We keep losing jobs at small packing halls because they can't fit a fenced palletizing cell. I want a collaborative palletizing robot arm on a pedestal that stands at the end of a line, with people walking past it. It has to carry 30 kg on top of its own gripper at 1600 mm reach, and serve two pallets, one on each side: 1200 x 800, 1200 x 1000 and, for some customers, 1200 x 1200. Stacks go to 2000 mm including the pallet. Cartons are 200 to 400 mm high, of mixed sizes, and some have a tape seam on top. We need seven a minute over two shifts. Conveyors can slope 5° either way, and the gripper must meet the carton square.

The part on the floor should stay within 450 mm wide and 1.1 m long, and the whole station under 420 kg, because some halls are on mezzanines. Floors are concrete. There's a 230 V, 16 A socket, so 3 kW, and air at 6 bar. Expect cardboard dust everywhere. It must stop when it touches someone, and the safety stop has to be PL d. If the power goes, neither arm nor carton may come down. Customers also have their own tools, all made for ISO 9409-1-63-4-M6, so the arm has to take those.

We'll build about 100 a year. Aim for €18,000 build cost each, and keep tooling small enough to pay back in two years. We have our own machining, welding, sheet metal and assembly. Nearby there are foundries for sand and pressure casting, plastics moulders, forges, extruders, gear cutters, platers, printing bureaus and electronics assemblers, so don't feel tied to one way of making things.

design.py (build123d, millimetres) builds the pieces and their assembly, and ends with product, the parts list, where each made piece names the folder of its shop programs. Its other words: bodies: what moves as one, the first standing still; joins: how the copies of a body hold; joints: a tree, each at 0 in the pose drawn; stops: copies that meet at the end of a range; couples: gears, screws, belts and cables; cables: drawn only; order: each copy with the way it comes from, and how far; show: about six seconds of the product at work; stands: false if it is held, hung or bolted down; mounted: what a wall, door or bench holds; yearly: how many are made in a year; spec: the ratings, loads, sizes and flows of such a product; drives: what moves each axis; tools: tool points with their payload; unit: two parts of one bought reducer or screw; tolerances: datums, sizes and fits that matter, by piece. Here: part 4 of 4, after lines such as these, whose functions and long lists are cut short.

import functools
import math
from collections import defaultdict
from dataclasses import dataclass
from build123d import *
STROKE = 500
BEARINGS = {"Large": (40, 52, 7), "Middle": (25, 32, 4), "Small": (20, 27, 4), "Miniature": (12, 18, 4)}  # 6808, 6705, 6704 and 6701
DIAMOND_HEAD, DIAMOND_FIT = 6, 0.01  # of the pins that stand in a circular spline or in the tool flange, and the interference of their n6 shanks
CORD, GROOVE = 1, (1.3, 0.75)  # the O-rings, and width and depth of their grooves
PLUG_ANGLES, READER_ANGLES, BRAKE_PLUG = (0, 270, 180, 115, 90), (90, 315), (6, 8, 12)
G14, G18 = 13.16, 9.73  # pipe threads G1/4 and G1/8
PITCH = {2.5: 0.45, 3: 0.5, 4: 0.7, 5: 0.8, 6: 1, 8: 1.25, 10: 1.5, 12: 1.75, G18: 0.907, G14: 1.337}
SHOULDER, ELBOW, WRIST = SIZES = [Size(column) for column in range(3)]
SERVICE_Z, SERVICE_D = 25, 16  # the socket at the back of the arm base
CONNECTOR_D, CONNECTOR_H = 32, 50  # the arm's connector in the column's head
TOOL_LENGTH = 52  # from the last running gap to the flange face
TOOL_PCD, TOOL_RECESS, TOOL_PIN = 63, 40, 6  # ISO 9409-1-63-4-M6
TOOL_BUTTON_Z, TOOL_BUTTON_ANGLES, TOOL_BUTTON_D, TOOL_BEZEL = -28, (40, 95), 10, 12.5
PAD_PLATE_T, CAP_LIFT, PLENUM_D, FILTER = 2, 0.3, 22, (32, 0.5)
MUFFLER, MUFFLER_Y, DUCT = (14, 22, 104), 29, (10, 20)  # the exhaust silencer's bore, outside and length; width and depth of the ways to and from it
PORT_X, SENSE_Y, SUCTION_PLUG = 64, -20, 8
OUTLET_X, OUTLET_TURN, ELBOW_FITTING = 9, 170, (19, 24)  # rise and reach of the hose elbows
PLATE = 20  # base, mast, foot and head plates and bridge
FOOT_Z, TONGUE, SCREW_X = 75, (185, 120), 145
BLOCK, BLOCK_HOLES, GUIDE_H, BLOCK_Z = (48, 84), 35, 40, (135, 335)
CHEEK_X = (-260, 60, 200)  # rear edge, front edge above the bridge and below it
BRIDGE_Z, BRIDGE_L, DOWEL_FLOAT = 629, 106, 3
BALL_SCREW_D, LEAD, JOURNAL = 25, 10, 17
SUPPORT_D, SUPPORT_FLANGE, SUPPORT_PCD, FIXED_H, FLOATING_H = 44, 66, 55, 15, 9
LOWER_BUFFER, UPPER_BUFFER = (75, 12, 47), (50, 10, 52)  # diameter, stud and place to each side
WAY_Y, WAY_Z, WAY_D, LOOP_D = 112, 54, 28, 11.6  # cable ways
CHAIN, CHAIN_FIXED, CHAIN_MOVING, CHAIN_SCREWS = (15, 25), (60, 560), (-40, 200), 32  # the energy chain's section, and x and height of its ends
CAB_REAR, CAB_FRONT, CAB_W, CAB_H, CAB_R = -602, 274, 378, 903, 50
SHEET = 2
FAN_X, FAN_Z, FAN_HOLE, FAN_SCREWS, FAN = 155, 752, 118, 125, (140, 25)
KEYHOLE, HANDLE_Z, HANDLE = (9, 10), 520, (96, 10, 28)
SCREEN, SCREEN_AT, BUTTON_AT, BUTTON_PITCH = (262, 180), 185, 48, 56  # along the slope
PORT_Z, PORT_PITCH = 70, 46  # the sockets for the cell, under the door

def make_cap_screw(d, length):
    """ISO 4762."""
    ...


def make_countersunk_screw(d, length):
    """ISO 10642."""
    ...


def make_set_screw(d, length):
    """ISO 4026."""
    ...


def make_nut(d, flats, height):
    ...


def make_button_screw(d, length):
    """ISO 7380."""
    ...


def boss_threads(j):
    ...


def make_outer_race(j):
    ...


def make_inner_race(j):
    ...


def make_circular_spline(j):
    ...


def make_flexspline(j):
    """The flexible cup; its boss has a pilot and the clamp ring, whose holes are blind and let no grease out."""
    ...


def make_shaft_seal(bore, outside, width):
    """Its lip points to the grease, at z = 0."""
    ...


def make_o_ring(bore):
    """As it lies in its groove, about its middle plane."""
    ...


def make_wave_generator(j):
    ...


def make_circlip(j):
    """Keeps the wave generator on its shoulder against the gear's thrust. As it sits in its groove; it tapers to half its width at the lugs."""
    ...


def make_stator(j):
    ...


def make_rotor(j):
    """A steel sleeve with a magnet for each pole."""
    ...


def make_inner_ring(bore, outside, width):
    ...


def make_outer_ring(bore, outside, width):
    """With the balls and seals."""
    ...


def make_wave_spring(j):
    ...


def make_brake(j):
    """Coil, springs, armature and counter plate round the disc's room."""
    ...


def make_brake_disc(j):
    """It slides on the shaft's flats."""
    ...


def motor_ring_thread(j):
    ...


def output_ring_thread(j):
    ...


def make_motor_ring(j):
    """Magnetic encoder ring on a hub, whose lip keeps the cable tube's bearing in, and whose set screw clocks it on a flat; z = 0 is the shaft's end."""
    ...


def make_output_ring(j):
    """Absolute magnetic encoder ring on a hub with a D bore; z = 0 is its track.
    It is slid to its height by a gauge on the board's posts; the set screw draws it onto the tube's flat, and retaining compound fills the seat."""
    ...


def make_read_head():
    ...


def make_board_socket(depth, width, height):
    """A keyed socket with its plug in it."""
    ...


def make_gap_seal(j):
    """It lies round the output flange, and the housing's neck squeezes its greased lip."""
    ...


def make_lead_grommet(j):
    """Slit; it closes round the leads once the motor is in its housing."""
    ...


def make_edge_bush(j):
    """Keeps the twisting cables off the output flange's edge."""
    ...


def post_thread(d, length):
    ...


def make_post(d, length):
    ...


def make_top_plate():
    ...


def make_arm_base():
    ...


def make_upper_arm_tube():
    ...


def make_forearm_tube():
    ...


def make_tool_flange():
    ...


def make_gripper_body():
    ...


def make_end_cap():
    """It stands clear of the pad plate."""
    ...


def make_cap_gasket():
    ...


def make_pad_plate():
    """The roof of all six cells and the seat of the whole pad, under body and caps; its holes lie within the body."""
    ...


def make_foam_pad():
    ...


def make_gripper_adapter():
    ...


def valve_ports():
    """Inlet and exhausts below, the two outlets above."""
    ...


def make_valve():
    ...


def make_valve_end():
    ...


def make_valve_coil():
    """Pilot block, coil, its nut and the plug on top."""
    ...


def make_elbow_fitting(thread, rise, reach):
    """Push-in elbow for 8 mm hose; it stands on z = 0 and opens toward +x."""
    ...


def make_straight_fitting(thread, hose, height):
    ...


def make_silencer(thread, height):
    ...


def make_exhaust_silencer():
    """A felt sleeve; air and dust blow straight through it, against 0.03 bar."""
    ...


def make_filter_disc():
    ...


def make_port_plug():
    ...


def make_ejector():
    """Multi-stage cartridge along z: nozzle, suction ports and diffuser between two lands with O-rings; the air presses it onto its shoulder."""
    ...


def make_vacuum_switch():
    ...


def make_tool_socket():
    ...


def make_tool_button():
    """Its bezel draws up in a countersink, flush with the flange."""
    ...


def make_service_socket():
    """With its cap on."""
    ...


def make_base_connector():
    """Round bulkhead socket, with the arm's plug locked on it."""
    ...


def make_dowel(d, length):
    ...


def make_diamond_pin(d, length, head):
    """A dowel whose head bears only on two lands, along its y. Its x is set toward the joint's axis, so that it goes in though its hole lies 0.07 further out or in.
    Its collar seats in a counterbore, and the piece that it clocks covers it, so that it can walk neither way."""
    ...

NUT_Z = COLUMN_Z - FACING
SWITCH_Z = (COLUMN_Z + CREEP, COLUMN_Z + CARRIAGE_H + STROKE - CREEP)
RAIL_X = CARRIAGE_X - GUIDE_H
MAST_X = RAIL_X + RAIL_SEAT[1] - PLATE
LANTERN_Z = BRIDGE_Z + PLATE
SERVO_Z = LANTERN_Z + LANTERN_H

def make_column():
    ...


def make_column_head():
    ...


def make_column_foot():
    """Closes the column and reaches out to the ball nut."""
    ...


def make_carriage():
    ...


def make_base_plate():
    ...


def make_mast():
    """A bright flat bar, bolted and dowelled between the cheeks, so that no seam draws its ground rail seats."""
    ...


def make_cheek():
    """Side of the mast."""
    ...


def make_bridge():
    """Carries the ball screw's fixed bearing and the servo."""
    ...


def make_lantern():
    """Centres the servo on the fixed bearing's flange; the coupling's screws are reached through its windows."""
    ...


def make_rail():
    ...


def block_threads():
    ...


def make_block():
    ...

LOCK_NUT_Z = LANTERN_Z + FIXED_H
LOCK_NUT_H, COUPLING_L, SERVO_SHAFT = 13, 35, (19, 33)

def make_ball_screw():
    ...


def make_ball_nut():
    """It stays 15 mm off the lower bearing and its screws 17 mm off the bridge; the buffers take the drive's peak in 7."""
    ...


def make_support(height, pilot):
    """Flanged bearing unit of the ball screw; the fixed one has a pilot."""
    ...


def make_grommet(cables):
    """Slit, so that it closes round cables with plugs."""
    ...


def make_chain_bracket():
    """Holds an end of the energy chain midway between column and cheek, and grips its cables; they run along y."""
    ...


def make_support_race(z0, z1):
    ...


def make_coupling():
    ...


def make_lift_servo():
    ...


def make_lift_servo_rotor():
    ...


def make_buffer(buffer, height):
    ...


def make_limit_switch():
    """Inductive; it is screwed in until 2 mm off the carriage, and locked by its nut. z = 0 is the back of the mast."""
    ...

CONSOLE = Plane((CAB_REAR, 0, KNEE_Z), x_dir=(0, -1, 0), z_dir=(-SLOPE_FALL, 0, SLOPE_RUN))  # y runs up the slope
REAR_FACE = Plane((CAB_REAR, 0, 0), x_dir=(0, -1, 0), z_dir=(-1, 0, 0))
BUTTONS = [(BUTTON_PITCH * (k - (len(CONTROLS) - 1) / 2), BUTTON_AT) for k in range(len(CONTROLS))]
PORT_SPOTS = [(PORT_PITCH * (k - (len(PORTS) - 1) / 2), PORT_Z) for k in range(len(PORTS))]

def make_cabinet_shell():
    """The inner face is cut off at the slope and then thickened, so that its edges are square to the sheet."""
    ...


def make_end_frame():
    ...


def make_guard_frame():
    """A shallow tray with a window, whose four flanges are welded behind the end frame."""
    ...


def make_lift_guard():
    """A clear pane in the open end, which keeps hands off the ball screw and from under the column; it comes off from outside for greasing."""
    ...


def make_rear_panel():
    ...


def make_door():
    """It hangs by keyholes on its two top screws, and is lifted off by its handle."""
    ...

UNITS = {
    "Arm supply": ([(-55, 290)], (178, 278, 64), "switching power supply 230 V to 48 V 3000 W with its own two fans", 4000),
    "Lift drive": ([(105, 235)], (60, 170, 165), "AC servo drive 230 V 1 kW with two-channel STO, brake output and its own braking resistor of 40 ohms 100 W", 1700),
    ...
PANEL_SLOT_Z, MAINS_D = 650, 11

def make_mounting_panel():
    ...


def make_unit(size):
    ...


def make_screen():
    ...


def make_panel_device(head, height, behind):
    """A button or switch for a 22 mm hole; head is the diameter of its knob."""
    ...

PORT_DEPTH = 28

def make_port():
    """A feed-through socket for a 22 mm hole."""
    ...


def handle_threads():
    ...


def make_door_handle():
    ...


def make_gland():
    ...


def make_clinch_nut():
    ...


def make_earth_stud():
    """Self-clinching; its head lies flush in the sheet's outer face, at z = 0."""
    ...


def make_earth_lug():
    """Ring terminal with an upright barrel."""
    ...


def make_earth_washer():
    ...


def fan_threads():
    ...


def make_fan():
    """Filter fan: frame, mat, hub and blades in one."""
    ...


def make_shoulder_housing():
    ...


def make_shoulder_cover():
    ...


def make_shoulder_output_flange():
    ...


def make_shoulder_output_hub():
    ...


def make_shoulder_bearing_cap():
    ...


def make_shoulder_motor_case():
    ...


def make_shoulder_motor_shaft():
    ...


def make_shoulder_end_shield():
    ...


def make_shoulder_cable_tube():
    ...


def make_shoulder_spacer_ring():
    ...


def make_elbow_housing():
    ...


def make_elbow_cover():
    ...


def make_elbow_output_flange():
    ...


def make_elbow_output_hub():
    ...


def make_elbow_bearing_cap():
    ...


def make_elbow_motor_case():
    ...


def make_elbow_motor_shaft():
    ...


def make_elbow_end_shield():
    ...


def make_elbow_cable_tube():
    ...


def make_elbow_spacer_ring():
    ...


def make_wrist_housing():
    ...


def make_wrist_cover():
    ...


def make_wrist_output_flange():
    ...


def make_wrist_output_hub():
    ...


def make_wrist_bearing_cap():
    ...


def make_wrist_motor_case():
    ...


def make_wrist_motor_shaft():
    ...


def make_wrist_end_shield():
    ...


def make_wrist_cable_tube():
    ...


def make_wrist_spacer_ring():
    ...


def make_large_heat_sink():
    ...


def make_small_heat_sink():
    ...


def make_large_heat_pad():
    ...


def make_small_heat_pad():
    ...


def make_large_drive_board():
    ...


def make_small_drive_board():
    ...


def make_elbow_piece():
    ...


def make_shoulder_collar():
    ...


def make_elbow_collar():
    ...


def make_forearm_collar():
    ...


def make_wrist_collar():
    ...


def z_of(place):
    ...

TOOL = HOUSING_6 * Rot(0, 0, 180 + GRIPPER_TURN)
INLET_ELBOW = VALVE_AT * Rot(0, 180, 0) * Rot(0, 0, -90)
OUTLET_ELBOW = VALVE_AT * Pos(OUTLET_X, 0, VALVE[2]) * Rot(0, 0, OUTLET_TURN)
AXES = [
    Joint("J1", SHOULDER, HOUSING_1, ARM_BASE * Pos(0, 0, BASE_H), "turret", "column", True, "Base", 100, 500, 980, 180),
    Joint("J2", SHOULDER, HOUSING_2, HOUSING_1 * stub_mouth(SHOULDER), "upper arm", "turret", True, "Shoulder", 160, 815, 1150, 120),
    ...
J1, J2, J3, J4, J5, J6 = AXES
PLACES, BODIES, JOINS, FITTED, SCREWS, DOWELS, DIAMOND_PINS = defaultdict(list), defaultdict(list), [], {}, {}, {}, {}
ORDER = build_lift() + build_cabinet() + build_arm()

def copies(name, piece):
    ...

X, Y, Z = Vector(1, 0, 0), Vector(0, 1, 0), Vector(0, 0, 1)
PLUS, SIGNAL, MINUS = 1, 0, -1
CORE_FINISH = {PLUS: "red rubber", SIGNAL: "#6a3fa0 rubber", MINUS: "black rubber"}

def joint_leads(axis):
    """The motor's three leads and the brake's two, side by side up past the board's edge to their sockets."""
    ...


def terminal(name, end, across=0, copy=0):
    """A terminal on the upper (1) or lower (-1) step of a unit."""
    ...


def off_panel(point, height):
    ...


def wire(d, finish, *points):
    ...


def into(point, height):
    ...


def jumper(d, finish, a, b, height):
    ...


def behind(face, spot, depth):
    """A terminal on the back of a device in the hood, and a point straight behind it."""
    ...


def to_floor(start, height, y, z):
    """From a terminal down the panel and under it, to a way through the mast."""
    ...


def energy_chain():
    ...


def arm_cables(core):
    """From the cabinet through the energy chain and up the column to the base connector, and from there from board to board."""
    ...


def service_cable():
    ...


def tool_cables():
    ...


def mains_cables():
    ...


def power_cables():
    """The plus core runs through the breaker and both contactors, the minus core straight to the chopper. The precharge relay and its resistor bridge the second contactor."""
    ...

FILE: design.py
def control_cables():
    low, bus = "blue rubber", CORE_FINISH[SIGNAL]
    relay = lambda end, across: terminal("Safety relay", end, across)
    yield jumper(4, low, terminal("Logic supply", -1, -8), terminal("Terminal block", -1, -18), 130)
    yield jumper(4, low, terminal("Terminal block", 1, 0), terminal("Controller", -1, 95), 90)
    yield jumper(4, bus, terminal("Terminal block", 1, 5), terminal("Controller", -1, 86), 100)
    yield jumper(4, low, terminal("Terminal block", 1, 10), relay(1, 16), 128)
    yield jumper(4, low, relay(1, 9), terminal("Controller", -1, 68), 125)
    for copy in (0, 1):
        yield jumper(4, low, relay(-1, 7 * copy - 16), terminal("Contactor", -1, 12, copy), 136 - 8 * copy)
    yield jumper(4, low, relay(-1, -2), terminal("Precharge relay", 1, 7), 122)
    yield jumper(4, low, terminal("Precharge relay", 1, 0), terminal("Contactor", -1, 18, 1), 120)
    yield jumper(4, low, relay(-1, 6), terminal("Lift drive", 1, -4), 180)
    yield jumper(4, bus, terminal("Controller", -1, 77), terminal("Lift drive", 1, 10), 195)
    ends = (relay(1, -16), relay(1, -9), terminal("Controller", -1, 25), terminal("Controller", -1, 35), terminal("Terminal block", 1, 15))
    for spot, end in zip(BUTTONS[1:], ends):
        yield wire(4, low, *behind(CONSOLE, spot, 45), *into(end, 140))
    ends = (*[terminal("Controller", -1, 12 * k - 95) for k in range(4)], relay(1, -2))
    for k, (spot, end) in enumerate(zip(PORT_SPOTS, ends)):
        x, y = CHEEK_X[0] - 150 - 6 * k, CAB_W / 2 - 15
        yield wire(5, "grey rubber", *behind(REAR_FACE, spot, PORT_DEPTH), (x, y, PORT_Z + 40), (x, y, PANEL_SLOT_Z), *into(end, 150))
    yield wire(5, "grey rubber", *behind(CONSOLE, (0, SCREEN_AT + 20), 36), *into(terminal("Controller", -1, 55), 110))
    for z, across in zip(SWITCH_Z, (0, 8)):
        tail = Vector(MAST_X - 16, 0, z)
        yield wire(4, "grey rubber", tail, tail - X * 40, (tail.X - 40, -across, PANEL_SLOT_Z), (CHEEK_X[0] - 85, -across, PANEL_SLOT_Z), *into(terminal("Controller", -1, across), 85))
    fan = Vector(FAN_X - FAN[0] / 2, SHEET + 10 - CAB_W / 2, FAN_Z)
    yield wire(4, low, fan, off_panel(fan, 75), *into(terminal("Terminal block", 1, 18), 75))
    for d, finish, side in ((8, "orange rubber", -1), (6, "green rubber", 1)):
        y, plug = side * 4.5 - WAY_Y, Vector(SCREW_X + side * 12, -52, SERVO_Z + 120)
        way = to_floor(terminal("Lift drive", -1, -side * 12), 190, y, WAY_Z)[:-1]
        yield wire(d, finish, *way, (plug.X - 85, y, WAY_Z), (plug.X - 85, y, LANTERN_Z + 30), (plug.X, y, SERVO_Z + 30), (plug.X, y, plug.Z), plug)


CABLES = [*mains_cables(), *power_cables(), *control_cables(), energy_chain(), *[run for core in CORE_FINISH for run in arm_cables(core)], service_cable(),
          *[lead for axis in AXES for lead in joint_leads(axis)], *tool_cables()]

# ================================================================ what each piece is
CAST, WROUGHT, MILD, SHEET_STEEL, ALLOY_STEEL = "aluminium A356", "aluminium 6061-T6", "mild steel S235", "steel DC01", "alloy steel 42CrMo4"
BEARING_STEEL, HARD_ALUMINIUM = "bearing steel 100Cr6", "aluminium 7075-T6"
SILVER, PALE, BLACK = "#d2d3d6 paint", "#d6dbdc paint", "#1b1d22 paint"


def made(name, material, finish):
    return {name: {"folder": name.lower().replace(" ", "_"), "material": material, "finish": finish}}


def bought(name, what, finish, grams, threads=(), material="steel"):
    return {name: {"bought": what, "finish": finish, "material": material, "grams": grams, **({"threads": list(threads)} if threads else {})}}


def thread(d, pitch, z0, z1, male=True):
    return [{"male": male, "d": d, "pitch": pitch, "from": [0, 0, z0], "to": [0, 0, z1]}]


def reducer_pieces(name, j, gear, grams):
    reducer = f"strain wave reducer, bare gear set {gear}, {j.spline_d} x {j.gear_h - j.boss_z}"
    return (bought(name + " circular spline", reducer, "steel", grams[0]) | bought(name + " flexspline", reducer, "steel", grams[1], boss_threads(j).threads())
            | bought(name + " wave generator", reducer, "steel", grams[2]))


def joint_pieces(j, motor, rating, grams):
    own, race = j.name + " ", "sealed crossed roller bearing CRBH {0}{2} UU, {0} x {1} x {2}, ".format(*j.race) + rating
    return (made(own + "housing", CAST, SILVER) | made(own + "cover", "ABS V0", "#1c1e26 plastic") | made(own + "output flange", HARD_ALUMINIUM, "aluminium")
            | made(own + "motor case", WROUGHT, "aluminium") | made(own + "motor shaft", ALLOY_STEEL, "steel") | made(own + "end shield", WROUGHT, "aluminium")
            | made(own + "cable tube", ALLOY_STEEL, "steel") | made(own + "spacer ring", WROUGHT, "aluminium")
            | made(own + "output hub", ALLOY_STEEL, "steel") | made(own + "bearing cap", ALLOY_STEEL, "steel")
            | bought(own + "stator", f"frameless servo motor {motor}", "copper", grams[0]) | bought(own + "rotor", f"frameless servo motor {motor}", "blackened steel", grams[1])
            | bought(own + "output bearing outer ring", race, "steel", grams[2], material=BEARING_STEEL)
            | bought(own + "output bearing inner ring", race, "steel", grams[3], material=BEARING_STEEL)
            | bought(own + "gap seal", f"face seal {j.socket} x {j.neck}", "black rubber", round(j.neck / 25), material="rubber NBR"))


def bearing_pieces(size, number, grams):
    what = "ball bearing {}-2RS {} x {} x {}".format(number, *BEARINGS[size])
    return bought(size + " bearing outer ring", what, "steel", grams[0], material=BEARING_STEEL) | bought(size + " bearing inner ring", what, "steel", grams[1], material=BEARING_STEEL)


def shared_pieces(size, j, brake, amps, grams):
    brake, rated = f"spring-applied holding brake {brake}", f"48 V {amps} A, {2 * amps} A peak"
    circlip = bought(size + " circlip", f"circlip DIN 471 {j.nose} x {j.circlip[1]}", "blackened steel", grams[4], material="spring steel")
    return (made(size + " drive board", "FR4", "green") | made(size + " heat sink", WROUGHT, "aluminium") | made(size + " heat pad", "silicone", "grey rubber")
            | bought(size + " brake", brake, "blackened steel", grams[0]) | bought(size + " brake disc", brake, "dark grey plastic", grams[1])
            | bought(size + " motor encoder ring", f"magnetic encoder ring {2 * j.tracks[1] + 6:g} mm on hub", "dark grey plastic", grams[2], motor_ring_thread(j).threads(), "aluminium")
            | bought(size + " output encoder ring", f"absolute magnetic encoder ring {2 * j.tracks[0] + 6:g} mm on hub with D bore", "dark grey plastic", grams[3], output_ring_thread(j).threads(), "aluminium")
            | bought(size + " link socket", f"keyed board connector, 2 poles {rated}, and signal poles", "yellow plastic", amps // 5, material="PA6")
            | bought(size + " motor socket", f"keyed board connector, 3 poles {rated}", "orange plastic", amps // 5, material="PA6")
            | bought(size + " lead grommet", f"slit grommet for a {j.lead_slot} mm hole", "black rubber", 1, material="rubber NBR")
            | bought(size + " edge bush", f"sleeve grommet for a {j.way} mm hole", "black rubber", 1, material="rubber NBR")
            | bought(size + " shaft seal", "rotary shaft seal G {} x {} x {}".format(*j.shaft_seal), "black rubber", j.shaft_seal[1] / 10, material="rubber NBR")
            | bought(size + " tube seal", "rotary shaft seal G {} x {} x {}".format(*j.tube_seal), "black rubber", j.tube_seal[1] / 16, material="rubber NBR")
            | bought(size + " wave spring", f"wave washer for a {j.rear[1]} mm bearing, free height 2.4", "steel", round(j.rear[1] / 40, 1), material="spring steel")
            | {name: piece | {"flexible": True} for name, piece in circlip.items()}
            | bought(size + " board post", f"hexagon standoff M{j.post[0]} x {j.post[1]} male-female", "brass", j.post[1] // 6,
                     thread(j.post[0], PITCH[j.post[0]], 0, -2 * j.post[0]) + post_thread(*j.post).threads(), "brass"))


def screw_pieces():
    """Screws and dowels; the black cap screws are class 12.9."""
    kinds = {"Screw": ("ISO4762", "blackened steel"), "Bright screw": ("ISO4762", "zinc steel"), "Button screw": ("ISO7380", "stainless steel"), "Countersunk screw": ("ISO10642", "blackened steel"),
             "Set screw": ("ISO4026", "blackened steel"), "Dowel": ("ISO2338", "steel")}
    return {name: {"bought": f"{kinds[kind][0]} {size}", "finish": kinds[kind][1]} for name in SCREWS | DOWELS for kind, _, size in [name.rpartition(" ")]}


GUIDE, BALL_SCREW, SERVO = "linear guide size 25, 820 mm rail with two blocks", "ball screw 25 x 10 with a short flanged nut, SFS2510 type", "AC servo motor 230 V 1 kW 3.2 N m with brake and absolute encoder"
FIXED_UNIT, FLOATING_UNIT, SOLENOID = "angular contact bearing unit 17 mm, flanged", "ball bearing unit 17 mm, flanged", "solenoid valve 5/2 24 V 3 W, 4V210 type"
PANEL_THREAD = thread(22, 1.5, 0, -12)
PIECES = (
    joint_pieces(SHOULDER, "112 x 46, 48 V 1 kW, 7.4 N m rated, 17 N m peak", "C 31 kN, C0 45 kN", (1750, 1110, 440, 370))
    | joint_pieces(ELBOW, "96 x 34, 48 V 750 W, 4.2 N m rated, 10 N m peak", "C 19 kN, C0 27 kN", (860, 545, 205, 175))
    | joint_pieces(WRIST, "50 x 25, 48 V 400 W, 0.75 N m rated, 2 N m peak", "C 7.6 kN, C0 9.1 kN", (172, 110, 73, 57))
    | reducer_pieces("Base", SHOULDER, f"size 45, {J1.ratio}:1", (1100, 550, 750)) | reducer_pieces("Shoulder", SHOULDER, f"size 45, {J2.ratio}:1", (1100, 550, 750))
    | reducer_pieces("Elbow", ELBOW, f"size 40, {J3.ratio}:1", (760, 400, 550)) | reducer_pieces("Wrist", WRIST, f"size 20, {J4.ratio}:1", (170, 65, 85))
    | bearing_pieces("Large", 6808, (21, 12)) | bearing_pieces("Middle", 6705, (4.5, 2.5)) | bearing_pieces("Small", 6704, (3.8, 2.2)) | bearing_pieces("Miniature", 6701, (2, 1.1))
    | shared_pieces("Large", SHOULDER, "48 V 12 W 7 N m", 60, (520, 55, 35, 14, 5.6)) | shared_pieces("Small", WRIST, "48 V 6 W 1 N m", 30, (95, 14, 20, 7, 1.2))
    | {f"O-ring {bore}x{CORD}": {"bought": f"ORING {bore}x{CORD}", "material": "rubber NBR"} for j in SIZES for bore in j.o_rings}
    | bought("Encoder read head", "magnetic encoder read head 3.3 V 20 mA", "black plastic", 1, material="plastic")
    | bought("Brake socket", "keyed board connector, 2 poles 48 V 2 A", "white plastic", 1, material="PA6")
    | made("Top plate", WROUGHT, "aluminium") | made("Arm base", WROUGHT, "aluminium") | made("Elbow piece", CAST, SILVER)
    | made("Upper arm tube", WROUGHT, "aluminium") | made("Shoulder collar", WROUGHT, "aluminium") | made("Elbow collar", WROUGHT, "aluminium")
    | made("Forearm tube", WROUGHT, "aluminium") | made("Forearm collar", WROUGHT, "aluminium") | made("Wrist collar", WROUGHT, "aluminium")
    | made("Tool flange", WROUGHT, "aluminium") | made("Gripper adapter", WROUGHT, "aluminium") | made("Gripper body", "aluminium 6063-T6", "aluminium")
    | made("End cap", WROUGHT, "#1546b4 anodised aluminium") | made("Cap gasket", "rubber NBR", "black rubber") | made("Foam pad", "foam", "black rubber")
    | made("Pad plate", "aluminium 5052-H32", "black anodised aluminium")
    | bought("Tool pin", "hardened locating pin 6 n6 x 12 with a collar and a diamond head", "steel", 2.4)
    | {"Suction plug": {"bought": "ISO4026 M8x8"}, "Clinch nut": {"bought": "CLINCH M4"}}
    | bought("Tool socket", "M8 panel socket 4-pole 60 V", "black plastic", 6, thread(8, 1, 0, -9), "brass")
    | bought("Tool button", "push button M10 x 1, flush, 24 V", "black plastic", 5, thread(TOOL_BUTTON_D, 1, (TOOL_BUTTON_D - TOOL_BEZEL) / 2, -16), "stainless steel 304")
    | bought("Service socket", "panel socket M16 x 1.5 4-pole 60 V with cap", "black plastic", 20, thread(SERVICE_D, 1.5, 0, -14), "brass")
    | bought("Base connector", "round bulkhead connector M32 x 1.5 with its plug, 2 poles 48 V 70 A and 4 signal poles", "nickel", 190, thread(CONNECTOR_D, 1.5, 0, -PLATE), "zinc")
    | bought("Ejector", "multi-stage vacuum ejector cartridge 19 x 96", "#2f8f4e plastic", 25, material="PA6")
    | bought("Valve", SOLENOID, "#e6e3e0 paint", 110, [t for ports in valve_ports() for t in ports.threads()], "aluminium")
    | bought("Valve coil", SOLENOID, "black plastic", 100, material="plastic") | bought("Valve end", SOLENOID, "black plastic", 8, material="plastic")
    | bought("Hose elbow", "push-in elbow G1/4 for 8 mm hose", "white plastic", 18, thread(G14, PITCH[G14], 0, -6), "brass")
    | bought("Port plug", "socket port plug G1/4", "steel", 5, thread(G14, PITCH[G14], 0, -7))
    | bought("Valve silencer", "sintered silencer G1/8", "brass", 6, thread(G18, PITCH[G18], 0, -5), "brass")
    | bought("Exhaust silencer", "through-flow silencer insert {} x {} x {}".format(*MUFFLER), "grey felt", 7, material="felt")
    | bought("Filter disc", f"self-adhesive vacuum filter disc {FILTER[0]} mm, 100 um mesh", "black plastic", 0.2, material="PET")
    | bought("Air fitting", "push-in fitting M10 x 1 for 8 mm hose", "nickel", 12, thread(10, 1, 0, -6), "brass")
    | bought("Sense fitting", "push-in fitting M5 for 4 mm hose", "nickel", 4, thread(5, PITCH[5], 0, -3.5), "brass")
    | bought("Vacuum switch", "vacuum switch with a dry contact, 60 V", "white plastic", 10, material="ABS")
    | made("Base plate", MILD, BLACK) | made("Lift guard", "PC", "clear") | made("Mast", MILD, BLACK) | made("Cheek", MILD, BLACK) | made("Bridge", WROUGHT, "black anodised aluminium") | made("Lantern", WROUGHT, "black anodised aluminium")
    | made("Column", MILD, BLACK) | made("Column head", MILD, BLACK) | made("Column foot", MILD, BLACK) | made("Carriage", MILD, BLACK)
    | bought("Column grommet", f"strain relief grommet for a {WAY_D} mm hole", "black rubber", 5, material="rubber NBR")
    | bought("Mast grommet", f"grommet for a {WAY_D} mm hole", "black rubber", 3, material="rubber NBR")
    | bought("Chain bracket", f"end bracket with strain relief for a {CHAIN[0]} x {CHAIN[1]} energy chain", "black plastic", 18, material="PA6")
    | bought("Guide rail", GUIDE, "steel", 2630) | bought("Guide block", GUIDE, "steel", 510, block_threads().threads())
    | bought("Ball screw", BALL_SCREW, "steel", 2300, thread(JOURNAL, 1, LOCK_NUT_Z - 2, LOCK_NUT_Z + LOCK_NUT_H + 1)) | bought("Ball nut", BALL_SCREW, "steel", 480)
    | bought("Fixed support", FIXED_UNIT, "blackened steel", 500) | bought("Fixed support race", FIXED_UNIT, "steel", 95)
    | bought("Floating support", FLOATING_UNIT, "blackened steel", 190) | bought("Floating support race", FLOATING_UNIT, "steel", 20)
    | bought("Lock nut", "bearing lock nut M17 x 1 with locking screw", "blackened steel", 28, thread(JOURNAL, 1, 0, LOCK_NUT_H, male=False))
    | bought("Coupling", "disc coupling 15 / 19 mm with clamp hubs", "aluminium", 110, material="aluminium")
    | bought("Lift servo", SERVO, "black paint", 2900) | bought("Lift servo rotor", SERVO, "steel", 900)
    | bought("Lower buffer", "rubber buffer 75 x 55 with M12 stud", "black rubber", 390, thread(12, PITCH[12], 0, -12), "rubber NR")
    | bought("Upper buffer", "rubber buffer 50 x 35 with M10 stud", "black rubber", 120, thread(10, PITCH[10], 0, -12), "rubber NR")
    | bought("Limit switch", "inductive proximity switch M12 x 1, 4 mm range, 24 V, with lock nut", "nickel", 35, thread(12, 1, 0, -50), "brass")
    | made("Cabinet shell", SHEET_STEEL, PALE) | made("End frame", SHEET_STEEL, PALE) | made("Rear panel", SHEET_STEEL, PALE) | made("Door", SHEET_STEEL, PALE)
    | made("Guard frame", SHEET_STEEL, PALE) | made("Mounting panel", MILD, "zinc steel")
    | bought("Door handle", f"bow handle {HANDLE[0]} mm, tapped M4", "black anodised aluminium", 30, handle_threads().threads(), "aluminium")
    | {name: bought(name, what, "grey plastic", grams, material="PC-ABS V0")[name] for name, (_, _, what, grams) in UNITS.items()}
    | bought("Touch screen", "touch screen 12 inch 24 V 15 W", "black plastic", 1700, material="PC-ABS V0")
    | bought("Start button", "push button 22 mm 24 V", "green plastic", 35, PANEL_THREAD, "PA6") | bought("Pause button", "push button 22 mm 24 V", "yellow plastic", 35, PANEL_THREAD, "PA6")
    | bought("Reset button", "push button 22 mm 24 V", "blue plastic", 35, PANEL_THREAD, "PA6")
    | bought("Release button", "key-operated spring-return switch 22 mm, two contacts 60 V 2 A", "black plastic", 70, PANEL_THREAD, "PA6")
    | bought("Signal socket", "feed-through socket 22 mm, M12 5-pole 24 V", "nickel", 30, PANEL_THREAD, "brass")
    | bought("Safety socket", "feed-through socket 22 mm, M12 8-pole 24 V", "yellow plastic", 30, PANEL_THREAD, "brass")
    | bought("Network socket", "feed-through socket 22 mm, M12 Ethernet", "nickel", 30, PANEL_THREAD, "brass")
    | bought("Stop button", "emergency stop button 22 mm, two channels 24 V", "red plastic", 60, PANEL_THREAD, "PA6")
    | bought("Main switch", "rotary main switch 2-pole 230 V 25 A", "red plastic", 110, PANEL_THREAD, "PA6")
    | bought("Mains gland", "cable gland M22 with strain relief for 9 to 13 mm cable", "black plastic", 15, PANEL_THREAD, "PA6")
    | bought("Panel nut", "panel nut M22 x 1.5", "black plastic", 3, thread(22, 1.5, 0, 5, male=False), "PA6")
    | bought("Earth lug", "ring terminal M6 for the earth wire", "brass", 3, material="brass") | bought("Earth washer", "toothed lock washer M6", "zinc steel", 0.3)
    | {"Earth stud": {"bought": "STUD M6x12"}, "Earth nut": {"bought": "ISO4032 M6"}}
    | bought("Fan", "filter fan 140 mm 24 V 4 W", "black plastic", 220, fan_threads().threads(), "PBT-GF30")
    | {name: bought(name, f"hardened locating pin {d} n6 x {length} with a collar and a diamond head", "steel", round(d * d * length / 175, 1))[name] for name, (d, length) in DIAMOND_PINS.items()}
    | screw_pieces()
)


if __name__ == "__main__":
    assembly = Compound(children=[
        *copies("Base plate", make_base_plate()),  # Base plate
        *copies("Cheek", make_cheek()),  # Cheek
        *copies("Mast", make_mast()),  # Mast
        *copies("Mast grommet", make_grommet(WAY_D - 8)),  # Mast grommet
        *copies("Chain bracket", make_chain_bracket()),  # Chain bracket
        *copies("Guide rail", make_rail()),  # Guide rail
        *copies("Guide block", make_block()),  # Guide block
        *copies("Limit switch", make_limit_switch()),  # Limit switch
        *copies("Lower buffer", make_buffer(LOWER_BUFFER, FOOT_Z - PLATE)),  # Lower buffer
        *copies("Floating support", make_support(FLOATING_H, 0)),  # Floating support
        *copies("Column", make_column()),  # Column
        *copies("Column foot", make_column_foot()),  # Column foot
        *copies("Column head", make_column_head()),  # Column head
        *copies("Carriage", make_carriage()),  # Carriage
        *copies("Column grommet", make_grommet(LOOP_D)),  # Column grommet
        *copies("Ball screw", make_ball_screw()),  # Ball screw
        *copies("Floating support race", make_support_race(2, FLOATING_H)),  # Floating support race
        *copies("Ball nut", make_ball_nut()),  # Ball nut
        *copies("Fixed support", make_support(FIXED_H, PLATE)),  # Fixed support
        *copies("Fixed support race", make_support_race(-PLATE, FIXED_H)),  # Fixed support race
        *copies("Bridge", make_bridge()),  # Bridge
        *copies("Lantern", make_lantern()),  # Lantern
        *copies("Upper buffer", make_buffer(UPPER_BUFFER, BRIDGE_Z - NUT_Z - STROKE)),  # Upper buffer
        *copies("Coupling", make_coupling()),  # Coupling
        *copies("Lift servo", make_lift_servo()),  # Lift servo
        *copies("Lift servo rotor", make_lift_servo_rotor()),  # Lift servo rotor
        *copies("Lock nut", make_nut(JOURNAL, 24, LOCK_NUT_H)),  # Lock nut
        *copies("Lift guard", make_lift_guard()),  # Lift guard
        *copies("Mounting panel", make_mounting_panel()),  # Mounting panel
        *copies("Arm supply", make_unit(UNITS["Arm supply"][1])),  # Arm supply
        *copies("Lift drive", make_unit(UNITS["Lift drive"][1])),  # Lift drive
        *copies("Controller", make_unit(UNITS["Controller"][1])),  # Controller
        *copies("Breaker", make_unit(UNITS["Breaker"][1])),  # Breaker
        *copies("Arm breaker", make_unit(UNITS["Arm breaker"][1])),  # Arm breaker
        *copies("Brake chopper", make_unit(UNITS["Brake chopper"][1])),  # Brake chopper
        *copies("Contactor", make_unit(UNITS["Contactor"][1])),  # Contactor
        *copies("Precharge relay", make_unit(UNITS["Precharge relay"][1])),  # Precharge relay
        *copies("Precharge resistor", make_unit(UNITS["Precharge resistor"][1])),  # Precharge resistor
        *copies("Logic supply", make_unit(UNITS["Logic supply"][1])),  # Logic supply
        *copies("Safety relay", make_unit(UNITS["Safety relay"][1])),  # Safety relay
        *copies("Terminal block", make_unit(UNITS["Terminal block"][1])),  # Terminal block
        *copies("Earth washer", make_earth_washer()),  # Earth washer
        *copies("Earth lug", make_earth_lug()),  # Earth lug
        *copies("Cabinet shell", make_cabinet_shell()),  # Cabinet shell
        *copies("Rear panel", make_rear_panel()),  # Rear panel
        *copies("End frame", make_end_frame()),  # End frame
        *copies("Guard frame", make_guard_frame()),  # Guard frame
        *copies("Clinch nut", make_clinch_nut()),  # Clinch nut
        *copies("Touch screen", make_screen()),  # Touch screen
        *copies("Main switch", make_panel_device(44, 26, 45)),  # Main switch
        *copies("Panel nut", make_nut(22, 27, 5)),  # Panel nut
        *copies("Stop button", make_panel_device(40, 30, 45)),  # Stop button
        *copies("Reset button", make_panel_device(22, 15, 45)),  # Reset button
        *copies("Pause button", make_panel_device(22, 15, 45)),  # Pause button
        *copies("Start button", make_panel_device(22, 15, 45)),  # Start button
        *copies("Release button", make_panel_device(22, 22, 45)),  # Release button
        *copies("Network socket", make_port()),  # Network socket
        *copies("Signal socket", make_port()),  # Signal socket
        *copies("Safety socket", make_port()),  # Safety socket
        *copies("Mains gland", make_gland()),  # Mains gland
        *copies("Earth stud", make_earth_stud()),  # Earth stud
        *copies("Earth nut", make_nut(6, 10, 5.2)),  # Earth nut
        *copies("Fan", make_fan()),  # Fan
        *copies("Door", make_door()),  # Door
        *copies("Door handle", make_door_handle()),  # Door handle
        *copies("Base connector", make_base_connector()),  # Base connector
        *copies("Arm base", make_arm_base()),  # Arm base
        *copies("Service socket", make_service_socket()),  # Service socket
        *copies("Top plate", make_top_plate()),  # Top plate
        *copies("Shoulder motor case", make_shoulder_motor_case()),  # Shoulder motor case
        *copies("Shoulder motor shaft", make_shoulder_motor_shaft()),  # Shoulder motor shaft
        *copies("Shoulder end shield", make_shoulder_end_shield()),  # Shoulder end shield
        *copies("Large bearing outer ring", make_outer_ring(*BEARINGS["Large"])),  # Large bearing outer ring
        *copies("Large bearing inner ring", make_inner_ring(*BEARINGS["Large"])),  # Large bearing inner ring
        *copies("Middle bearing outer ring", make_outer_ring(*BEARINGS["Middle"])),  # Middle bearing outer ring

        *copies("Middle bearing inner ring", make_inner_ring(*BEARINGS["Middle"])),  # Middle bearing inner ring
        *copies("Large shaft seal", make_shaft_seal(*SHOULDER.shaft_seal)),  # Large shaft seal
        *copies("Large tube seal", make_shaft_seal(*SHOULDER.tube_seal)),  # Large tube seal
        *copies("Large wave spring", make_wave_spring(SHOULDER)),  # Large wave spring
        *copies("Large circlip", make_circlip(SHOULDER)),  # Large circlip
        *copies("Shoulder stator", make_stator(SHOULDER)),  # Shoulder stator
        *copies("Shoulder rotor", make_rotor(SHOULDER)),  # Shoulder rotor
        *copies("Large lead grommet", make_lead_grommet(SHOULDER)),  # Large lead grommet
        *copies("Large brake", make_brake(SHOULDER)),  # Large brake
        *copies("Large brake disc", make_brake_disc(SHOULDER)),  # Large brake disc
        *copies("Large motor encoder ring", make_motor_ring(SHOULDER)),  # Large motor encoder ring
        *copies("Large board post", make_post(*SHOULDER.post)),  # Large board post
        *copies("Base circular spline", make_circular_spline(SHOULDER)),  # Base circular spline
        *copies("Base flexspline", make_flexspline(SHOULDER)),  # Base flexspline
        *copies("Base wave generator", make_wave_generator(SHOULDER)),  # Base wave generator
        *copies("Shoulder housing", make_shoulder_housing()),  # Shoulder housing
        *copies("Shoulder output hub", make_shoulder_output_hub()),  # Shoulder output hub
        *copies("Shoulder bearing cap", make_shoulder_bearing_cap()),  # Shoulder bearing cap
        *copies("Shoulder output flange", make_shoulder_output_flange()),  # Shoulder output flange
        *copies("Shoulder cable tube", make_shoulder_cable_tube()),  # Shoulder cable tube
        *copies("Shoulder gap seal", make_gap_seal(SHOULDER)),  # Shoulder gap seal
        *copies("Large edge bush", make_edge_bush(SHOULDER)),  # Large edge bush
        *copies("Large output encoder ring", make_output_ring(SHOULDER)),  # Large output encoder ring
        *copies("Large heat sink", make_large_heat_sink()),  # Large heat sink
        *copies("Large heat pad", make_large_heat_pad()),  # Large heat pad
        *copies("Large drive board", make_large_drive_board()),  # Large drive board
        *copies("Encoder read head", make_read_head()),  # Encoder read head
        *copies("Large link socket", make_board_socket(*SHOULDER.plug)),  # Large link socket
        *copies("Large motor socket", make_board_socket(*SHOULDER.plug)),  # Large motor socket
        *copies("Brake socket", make_board_socket(*BRAKE_PLUG)),  # Brake socket
        *copies("Shoulder circular spline", make_circular_spline(SHOULDER)),  # Shoulder circular spline
        *copies("Shoulder flexspline", make_flexspline(SHOULDER)),  # Shoulder flexspline
        *copies("Shoulder wave generator", make_wave_generator(SHOULDER)),  # Shoulder wave generator
        *copies("Shoulder spacer ring", make_shoulder_spacer_ring()),  # Shoulder spacer ring
        *copies("Shoulder output bearing outer ring", make_outer_race(SHOULDER)),  # Shoulder output bearing outer ring
        *copies("Shoulder output bearing inner ring", make_inner_race(SHOULDER)),  # Shoulder output bearing inner ring
        *copies("Upper arm tube", make_upper_arm_tube()),  # Upper arm tube
        *copies("Shoulder collar", make_shoulder_collar()),  # Shoulder collar
        *copies("Elbow collar", make_elbow_collar()),  # Elbow collar
        *copies("Elbow motor case", make_elbow_motor_case()),  # Elbow motor case
        *copies("Elbow motor shaft", make_elbow_motor_shaft()),  # Elbow motor shaft
        *copies("Elbow end shield", make_elbow_end_shield()),  # Elbow end shield
        *copies("Elbow stator", make_stator(ELBOW)),  # Elbow stator
        *copies("Elbow rotor", make_rotor(ELBOW)),  # Elbow rotor
        *copies("Elbow circular spline", make_circular_spline(ELBOW)),  # Elbow circular spline
        *copies("Elbow flexspline", make_flexspline(ELBOW)),  # Elbow flexspline
        *copies("Elbow wave generator", make_wave_generator(ELBOW)),  # Elbow wave generator
        *copies("Elbow spacer ring", make_elbow_spacer_ring()),  # Elbow spacer ring
        *copies("Elbow output bearing outer ring", make_outer_race(ELBOW)),  # Elbow output bearing outer ring
        *copies("Elbow output bearing inner ring", make_inner_race(ELBOW)),  # Elbow output bearing inner ring
        *copies("Elbow housing", make_elbow_housing()),  # Elbow housing
        *copies("Elbow output hub", make_elbow_output_hub()),  # Elbow output hub
        *copies("Elbow bearing cap", make_elbow_bearing_cap()),  # Elbow bearing cap
        *copies("Elbow output flange", make_elbow_output_flange()),  # Elbow output flange
        *copies("Elbow cable tube", make_elbow_cable_tube()),  # Elbow cable tube
        *copies("Elbow gap seal", make_gap_seal(ELBOW)),  # Elbow gap seal
        *copies("Elbow piece", make_elbow_piece()),  # Elbow piece
        *copies("Forearm tube", make_forearm_tube()),  # Forearm tube
        *copies("Forearm collar", make_forearm_collar()),  # Forearm collar
        *copies("Wrist collar", make_wrist_collar()),  # Wrist collar
        *copies("Wrist motor case", make_wrist_motor_case()),  # Wrist motor case
        *copies("Wrist motor shaft", make_wrist_motor_shaft()),  # Wrist motor shaft
        *copies("Wrist end shield", make_wrist_end_shield()),  # Wrist end shield
        *copies("Small bearing outer ring", make_outer_ring(*BEARINGS["Small"])),  # Small bearing outer ring
        *copies("Small bearing inner ring", make_inner_ring(*BEARINGS["Small"])),  # Small bearing inner ring
        *copies("Miniature bearing outer ring", make_outer_ring(*BEARINGS["Miniature"])),  # Miniature bearing outer ring
        *copies("Miniature bearing inner ring", make_inner_ring(*BEARINGS["Miniature"])),  # Miniature bearing inner ring
        *copies("Small shaft seal", make_shaft_seal(*WRIST.shaft_seal)),  # Small shaft seal
        *copies("Small tube seal", make_shaft_seal(*WRIST.tube_seal)),  # Small tube seal
        *copies("Small wave spring", make_wave_spring(WRIST)),  # Small wave spring
        *copies("Small circlip", make_circlip(WRIST)),  # Small circlip
        *copies("Wrist stator", make_stator(WRIST)),  # Wrist stator
        *copies("Wrist rotor", make_rotor(WRIST)),  # Wrist rotor
        *copies("Small lead grommet", make_lead_grommet(WRIST)),  # Small lead grommet
        *copies("Small brake", make_brake(WRIST)),  # Small brake
        *copies("Small brake disc", make_brake_disc(WRIST)),  # Small brake disc
        *copies("Small motor encoder ring", make_motor_ring(WRIST)),  # Small motor encoder ring
        *copies("Small board post", make_post(*WRIST.post)),  # Small board post
        *copies("Wrist circular spline", make_circular_spline(WRIST)),  # Wrist circular spline
        *copies("Wrist flexspline", make_flexspline(WRIST)),  # Wrist flexspline
        *copies("Wrist wave generator", make_wave_generator(WRIST)),  # Wrist wave generator
        *copies("Wrist spacer ring", make_wrist_spacer_ring()),  # Wrist spacer ring
        *copies("Wrist output bearing outer ring", make_outer_race(WRIST)),  # Wrist output bearing outer ring
        *copies("Wrist output bearing inner ring", make_inner_race(WRIST)),  # Wrist output bearing inner ring
        *copies("Wrist housing", make_wrist_housing()),  # Wrist housing
        *copies("Wrist output hub", make_wrist_output_hub()),  # Wrist output hub
        *copies("Wrist bearing cap", make_wrist_bearing_cap()),  # Wrist bearing cap
        *copies("Wrist output flange", make_wrist_output_flange()),  # Wrist output flange
        *copies("Wrist cable tube", make_wrist_cable_tube()),  # Wrist cable tube
        *copies("Wrist gap seal", make_gap_seal(WRIST)),  # Wrist gap seal
        *copies("Small edge bush", make_edge_bush(WRIST)),  # Small edge bush
        *copies("Small output encoder ring", make_output_ring(WRIST)),  # Small output encoder ring
        *copies("Small heat sink", make_small_heat_sink()),  # Small heat sink
        *copies("Small heat pad", make_small_heat_pad()),  # Small heat pad
        *copies("Small drive board", make_small_drive_board()),  # Small drive board
        *copies("Small link socket", make_board_socket(*WRIST.plug)),  # Small link socket
        *copies("Small motor socket", make_board_socket(*WRIST.plug)),  # Small motor socket
        *copies("Gripper body", make_gripper_body()),  # Gripper body
        *copies("Ejector", make_ejector()),  # Ejector
        *copies("Suction plug", make_set_screw(SUCTION_PLUG, 8)),  # Suction plug
        *copies("Cap gasket", make_cap_gasket()),  # Cap gasket
        *copies("End cap", make_end_cap()),  # End cap
        *copies("Pad plate", make_pad_plate()),  # Pad plate
        *copies("Filter disc", make_filter_disc()),  # Filter disc
        *copies("Foam pad", make_foam_pad()),  # Foam pad
        *copies("Air fitting", make_straight_fitting(10, 8, 18)),  # Air fitting
        *copies("Exhaust silencer", make_exhaust_silencer()),  # Exhaust silencer
        *copies("Sense fitting", make_straight_fitting(5, 4, 12)),  # Sense fitting
        *copies("Tool flange", make_tool_flange()),  # Tool flange
        *copies("Gripper adapter", make_gripper_adapter()),  # Gripper adapter
        *copies("Tool pin", make_diamond_pin(TOOL_PIN, 2 * DIAMOND_HEAD, DIAMOND_HEAD)),  # Tool pin
        *copies("Tool socket", make_tool_socket()),  # Tool socket
        *copies("Tool button", make_tool_button()),  # Tool button
        *copies("Valve", make_valve()),  # Valve
        *copies("Valve coil", make_valve_coil()),  # Valve coil
        *copies("Valve end", make_valve_end()),  # Valve end
        *copies("Port plug", make_port_plug()),  # Port plug
        *copies("Valve silencer", make_silencer(G18, 15)),  # Valve silencer
        *copies("Hose elbow", make_elbow_fitting(G14, *ELBOW_FITTING)),  # Hose elbow
        *copies("Vacuum switch", make_vacuum_switch()),  # Vacuum switch
        *copies("Shoulder cover", make_shoulder_cover()),  # Shoulder cover
        *copies("Elbow cover", make_elbow_cover()),  # Elbow cover
        *copies("Wrist cover", make_wrist_cover()),  # Wrist cover
        *copies("Bright screw M5x20", make_cap_screw(5, 20)),  # Bright screw M5x20
        *copies("Bright screw M12x40", make_cap_screw(12, 40)),  # Bright screw M12x40
        *copies("Button screw M4x8", make_button_screw(4, 8)),  # Button screw M4x8
        *copies("Button screw M4x10", make_button_screw(4, 10)),  # Button screw M4x10
        *copies("Button screw M4x30", make_button_screw(4, 30)),  # Button screw M4x30
        *copies("Button screw M5x12", make_button_screw(5, 12)),  # Button screw M5x12
        *copies("Countersunk screw M3x12", make_countersunk_screw(3, 12)),  # Countersunk screw M3x12
        *copies("Countersunk screw M5x16", make_countersunk_screw(5, 16)),  # Countersunk screw M5x16
        *copies("Countersunk screw M6x20", make_countersunk_screw(6, 20)),  # Countersunk screw M6x20
        *copies("Diamond pin 3x12", make_diamond_pin(*WRIST.dowel, DIAMOND_HEAD)),  # Diamond pin 3x12
        *copies("Diamond pin 6x20", make_diamond_pin(*SHOULDER.dowel, DIAMOND_HEAD)),  # Diamond pin 6x20
        *copies("Dowel 3x12", make_dowel(3, 12)),  # Dowel 3x12
        *copies("Dowel 3x20", make_dowel(3, 20)),  # Dowel 3x20
        *copies("Dowel 6x20", make_dowel(6, 20)),  # Dowel 6x20
        *copies("Dowel 6x40", make_dowel(6, 40)),  # Dowel 6x40
        *copies("Dowel 8x20", make_dowel(8, 20)),  # Dowel 8x20
        *copies("Dowel 8x40", make_dowel(8, 40)),  # Dowel 8x40
        *copies("O-ring 14x1", make_o_ring(14)),  # O-ring 14x1
        *copies("O-ring 30x1", make_o_ring(30)),  # O-ring 30x1
        *copies("O-ring 34x1", make_o_ring(34)),  # O-ring 34x1
        *copies("O-ring 50x1", make_o_ring(50)),  # O-ring 50x1
        *copies("O-ring 54x1", make_o_ring(54)),  # O-ring 54x1
        *copies("O-ring 96x1", make_o_ring(96)),  # O-ring 96x1
        *copies("O-ring 107x1", make_o_ring(107)),  # O-ring 107x1
        *copies("O-ring 122x1", make_o_ring(122)),  # O-ring 122x1
        *copies("Screw M2.5x8", make_cap_screw(2.5, 8)),  # Screw M2.5x8
        *copies("Screw M2.5x12", make_cap_screw(2.5, 12)),  # Screw M2.5x12
        *copies("Screw M2.5x14", make_cap_screw(2.5, 14)),  # Screw M2.5x14
        *copies("Screw M2.5x18", make_cap_screw(2.5, 18)),  # Screw M2.5x18
        *copies("Screw M2.5x35", make_cap_screw(2.5, 35)),  # Screw M2.5x35
        *copies("Screw M3x8", make_cap_screw(3, 8)),  # Screw M3x8
        *copies("Screw M3x10", make_cap_screw(3, 10)),  # Screw M3x10
        *copies("Screw M3x12", make_cap_screw(3, 12)),  # Screw M3x12
        *copies("Screw M3x16", make_cap_screw(3, 16)),  # Screw M3x16
        *copies("Screw M3x30", make_cap_screw(3, 30)),  # Screw M3x30
        *copies("Screw M3x45", make_cap_screw(3, 45)),  # Screw M3x45
        *copies("Screw M4x8", make_cap_screw(4, 8)),  # Screw M4x8
        *copies("Screw M4x12", make_cap_screw(4, 12)),  # Screw M4x12
        *copies("Screw M4x16", make_cap_screw(4, 16)),  # Screw M4x16
        *copies("Screw M4x25", make_cap_screw(4, 25)),  # Screw M4x25
        *copies("Screw M5x12", make_cap_screw(5, 12)),  # Screw M5x12
        *copies("Screw M5x16", make_cap_screw(5, 16)),  # Screw M5x16
        *copies("Screw M5x20", make_cap_screw(5, 20)),  # Screw M5x20
        *copies("Screw M5x25", make_cap_screw(5, 25)),  # Screw M5x25
        *copies("Screw M5x65", make_cap_screw(5, 65)),  # Screw M5x65
        *copies("Screw M6x12", make_cap_screw(6, 12)),  # Screw M6x12
        *copies("Screw M6x20", make_cap_screw(6, 20)),  # Screw M6x20
        *copies("Screw M6x30", make_cap_screw(6, 30)),  # Screw M6x30
        *copies("Screw M6x70", make_cap_screw(6, 70)),  # Screw M6x70
        *copies("Screw M10x25", make_cap_screw(10, 25)),  # Screw M10x25
        *copies("Screw M10x30", make_cap_screw(10, 30)),  # Screw M10x30
        *copies("Screw M10x45", make_cap_screw(10, 45)),  # Screw M10x45
        *copies("Screw M10x50", make_cap_screw(10, 50)),  # Screw M10x50
        *copies("Set screw M2.5x4", make_set_screw(2.5, 4)),  # Set screw M2.5x4
    ])

product = {
    "name": "Collaborative palletizing robot, 30 kg, 1600 mm",
    "yearly": 100,
    "pieces": PIECES,
    "bodies": dict(BODIES),
    "joins": JOINS,
    # The controller keeps links, gripper and cabinet a hand's width apart. The two switches mark the last 20 mm at each end of the lift, where it only creeps.
    "joints": [
        {"name": "lift", "type": "slide", "on": "frame", "moves": "column", "at": [RAIL_X, 0, sum(BLOCK_Z) / 2], "axis": [0, 0, 1], "range": [0, STROKE]},
        {"name": "lift screw", "type": "hinge", "on": "frame", "moves": "lift screw", "at": [SCREW_X, 0, LANTERN_Z], "axis": [0, 0, 1]},
        *[{"name": a.name, "type": "hinge", "on": a.driven if a.inboard else a.housed, "moves": a.housed if a.inboard else a.driven,
           "at": (a.frame * Pos(0, 0, (a.size.race_z + a.size.race_end) / 2)).position, "axis": z_of(a.frame), "range": [-180, 180]} for a in AXES],
        *[{"name": a.name + " rotor", "type": "hinge", "on": a.housed, "moves": a.name + " rotor", "at": (a.frame * Pos(0, 0, a.size.floor_z)).position,
           "axis": z_of(a.frame) * (-1 if a.inboard else 1)} for a in AXES],
    ],
    "stops": [{"joint": "lift", "at": 0, "between": ["Column foot-1", "Lower buffer-1"]}, {"joint": "lift", "at": STROKE, "between": ["Column foot-1", "Upper buffer-1"]}],
    "couples": [
        {"follows": "lift screw", "drive": "lift", "ratio": -360 / LEAD, "between": ["Ball screw-1", "Ball nut-1"], "unit": True},
        *[{"follows": a.name + " rotor", "drive": a.name, "ratio": -a.ratio, "between": [FITTED[a.name]["wave"], FITTED[a.name]["flex"]], "unit": True} for a in AXES],
    ],
    "drives": [
        {"joint": "lift", "by": ["Lift servo-1", "Lift servo rotor-1"], "rated": 1800, "peak": 5400, "speed": 200, "brake": True},
        *[{"joint": a.name, "by": [FITTED[a.name]["stator"], FITTED[a.name]["rotor"]], "rated": a.rated, "peak": a.peak, "speed": a.speed, "brake": True} for a in AXES],
    ],
    "tools": [{"on": "Tool flange-1", "at": (TOOL * Pos(0, 0, -TOOL_LENGTH)).position, "payload_kg": 30}],
    # 230 V, 16 A: gland, main switch, breaker; from there the logic supply, the arm supply and the lift drive.
    # Earth: from the cord to the base plate, on to the terminal block's bar, and from there to hood, door, mounting panel, both supplies, controller and lift drive, whose orange cable takes it to the servo.
    # 48 V, 62 A from the arm supply, by the 40 A arm breaker, two contactors in series and the brake chopper, which burns what the arm gives back as it sinks or slows:
    # two 6 mm2 cores by the energy chain and the base connector to J1, J2 and J3; from a 25 A fuse on J3's board, two of 2.5 mm2 to J4, J5 and J6.
    # Precharge: on reset one channel of the safety relay closes the first contactor and the other the precharge relay, which fills the boards' capacitors through 10 ohms, at 4.8 A at most;
    # 0.5 s later its delayed contact closes the second contactor, whose own cable to the safety relay only reports its mirror contact. A stop drops all three.
    # The motors' phases take 40, 23 and 5.5 A rated, and 77 (J1), 56 (J2), 48 and 9.7 A at the joints' peaks. The bus carries only their power, which the controller keeps under 3 kW, and its mean under 1.2 kW; it also keeps arm and lift peaks apart.
    # 48 V, 2 A, the safe rail: from the arm supply by the fuse terminal and two delayed contacts of the safety relay, in the violet cable with the CAN FD bus. It alone feeds the arm's brakes and gate drivers.
    # 24 V, 5 A from the logic supply, by the terminal block: controller, screen, safety relay, contactor coils, limit switches, fan and the sensors on the signal sockets.
    # Each joint's drive board: three phases to its motor by the orange leads, its brake by the grey leads, both encoders by the read heads under it.
    # Lift servo: phases and brake by the orange cable and encoder by the green one, from the lift drive, whose resistor burns what the column gives back as it sinks. Limit switches, start, pause, screen, signal and network sockets: controller.
    # 24 V, 0.6 A, limited by J6's board: valve coil and vacuum switch, by the tool socket. The tool's two buttons, for hand guiding and teaching, go to that board, and the bus ends there in 120 ohms.
    # Air at 6 bar comes by the user's hose to the valve's lower elbow. The ejector is on the outlet that is open at rest: the coil lets the carton go, a stop doesn't.
    # Stop button, and scanner or outer stop on the safety socket: two channels each to the safety relay. It tells the controller at once, which brakes at 2.5 m/s2 so that the carton stays on;
    # after 0.6 s it drops both contactors, the safe rail and the lift drive's STO, and all seven brakes close. It arms again only by the reset button, with both mirror contacts shut.
    # Release button: while it is held, it feeds the safe rail alone, and the brake chosen on the screen opens; the motor, shorted by its bridge, lets the joint sink slowly.
    "cables": CABLES,
    "order": ORDER,
    # Each bare motor case is screwed into its housing, and the two pin holes are reamed H7 through both; the pair is marked and kept together.
    # The same is done with the two dowel holes through arm base, top plate and column head.
    "tolerances": {"together": [[j.name + " motor case", j.name + " housing"] for j in SIZES] + [["Arm base", "Top plate"], ["Top plate", "Column head"]]},
    # It is bolted by six M16 to the floor, or to the wide steel plate on which it is moved
    "stands": False,
    "mounted": ["Base plate-1"],
    "show": [
        {"move": {"J2": -22, "J3": -2, "J4": -13}, "seconds": 1},
        {"move": {"lift": 400, "J2": 12, "J3": 8, "J4": 31, "J5": 12}, "seconds": 1.2},
        {"move": {"J1": 95, "J5": 0, "J6": 90}, "seconds": 1.4},
        {"move": {"lift": 250, "J2": -14, "J3": 22, "J4": 19}, "seconds": 1},
        {"move": {"lift": 0, "J1": 0, "J2": 0, "J3": 0, "J4": 0, "J6": 0}, "seconds": 1.6},
    ],
    "spec": {
        "grams": 370000, "volts": 230, "watts": 3000, "mates": [["Tool flange-1", f"PCD {TOOL_PCD}"]],
        "loads": [{"on": "Gripper body-1", "newtons": 300, "way": [0, 0, -1]}],
        # compressed air through the valve, from its lower elbow to its upper one
        "flows": [{"of": "air", "bar": 6, "in": (INLET_ELBOW * Pos(ELBOW_FITTING[1] - 4, 0, ELBOW_FITTING[0])).position,
                   "out": (OUTLET_ELBOW * Pos(ELBOW_FITTING[1] - 4, 0, ELBOW_FITTING[0])).position, "bore": 4}],
    },
}
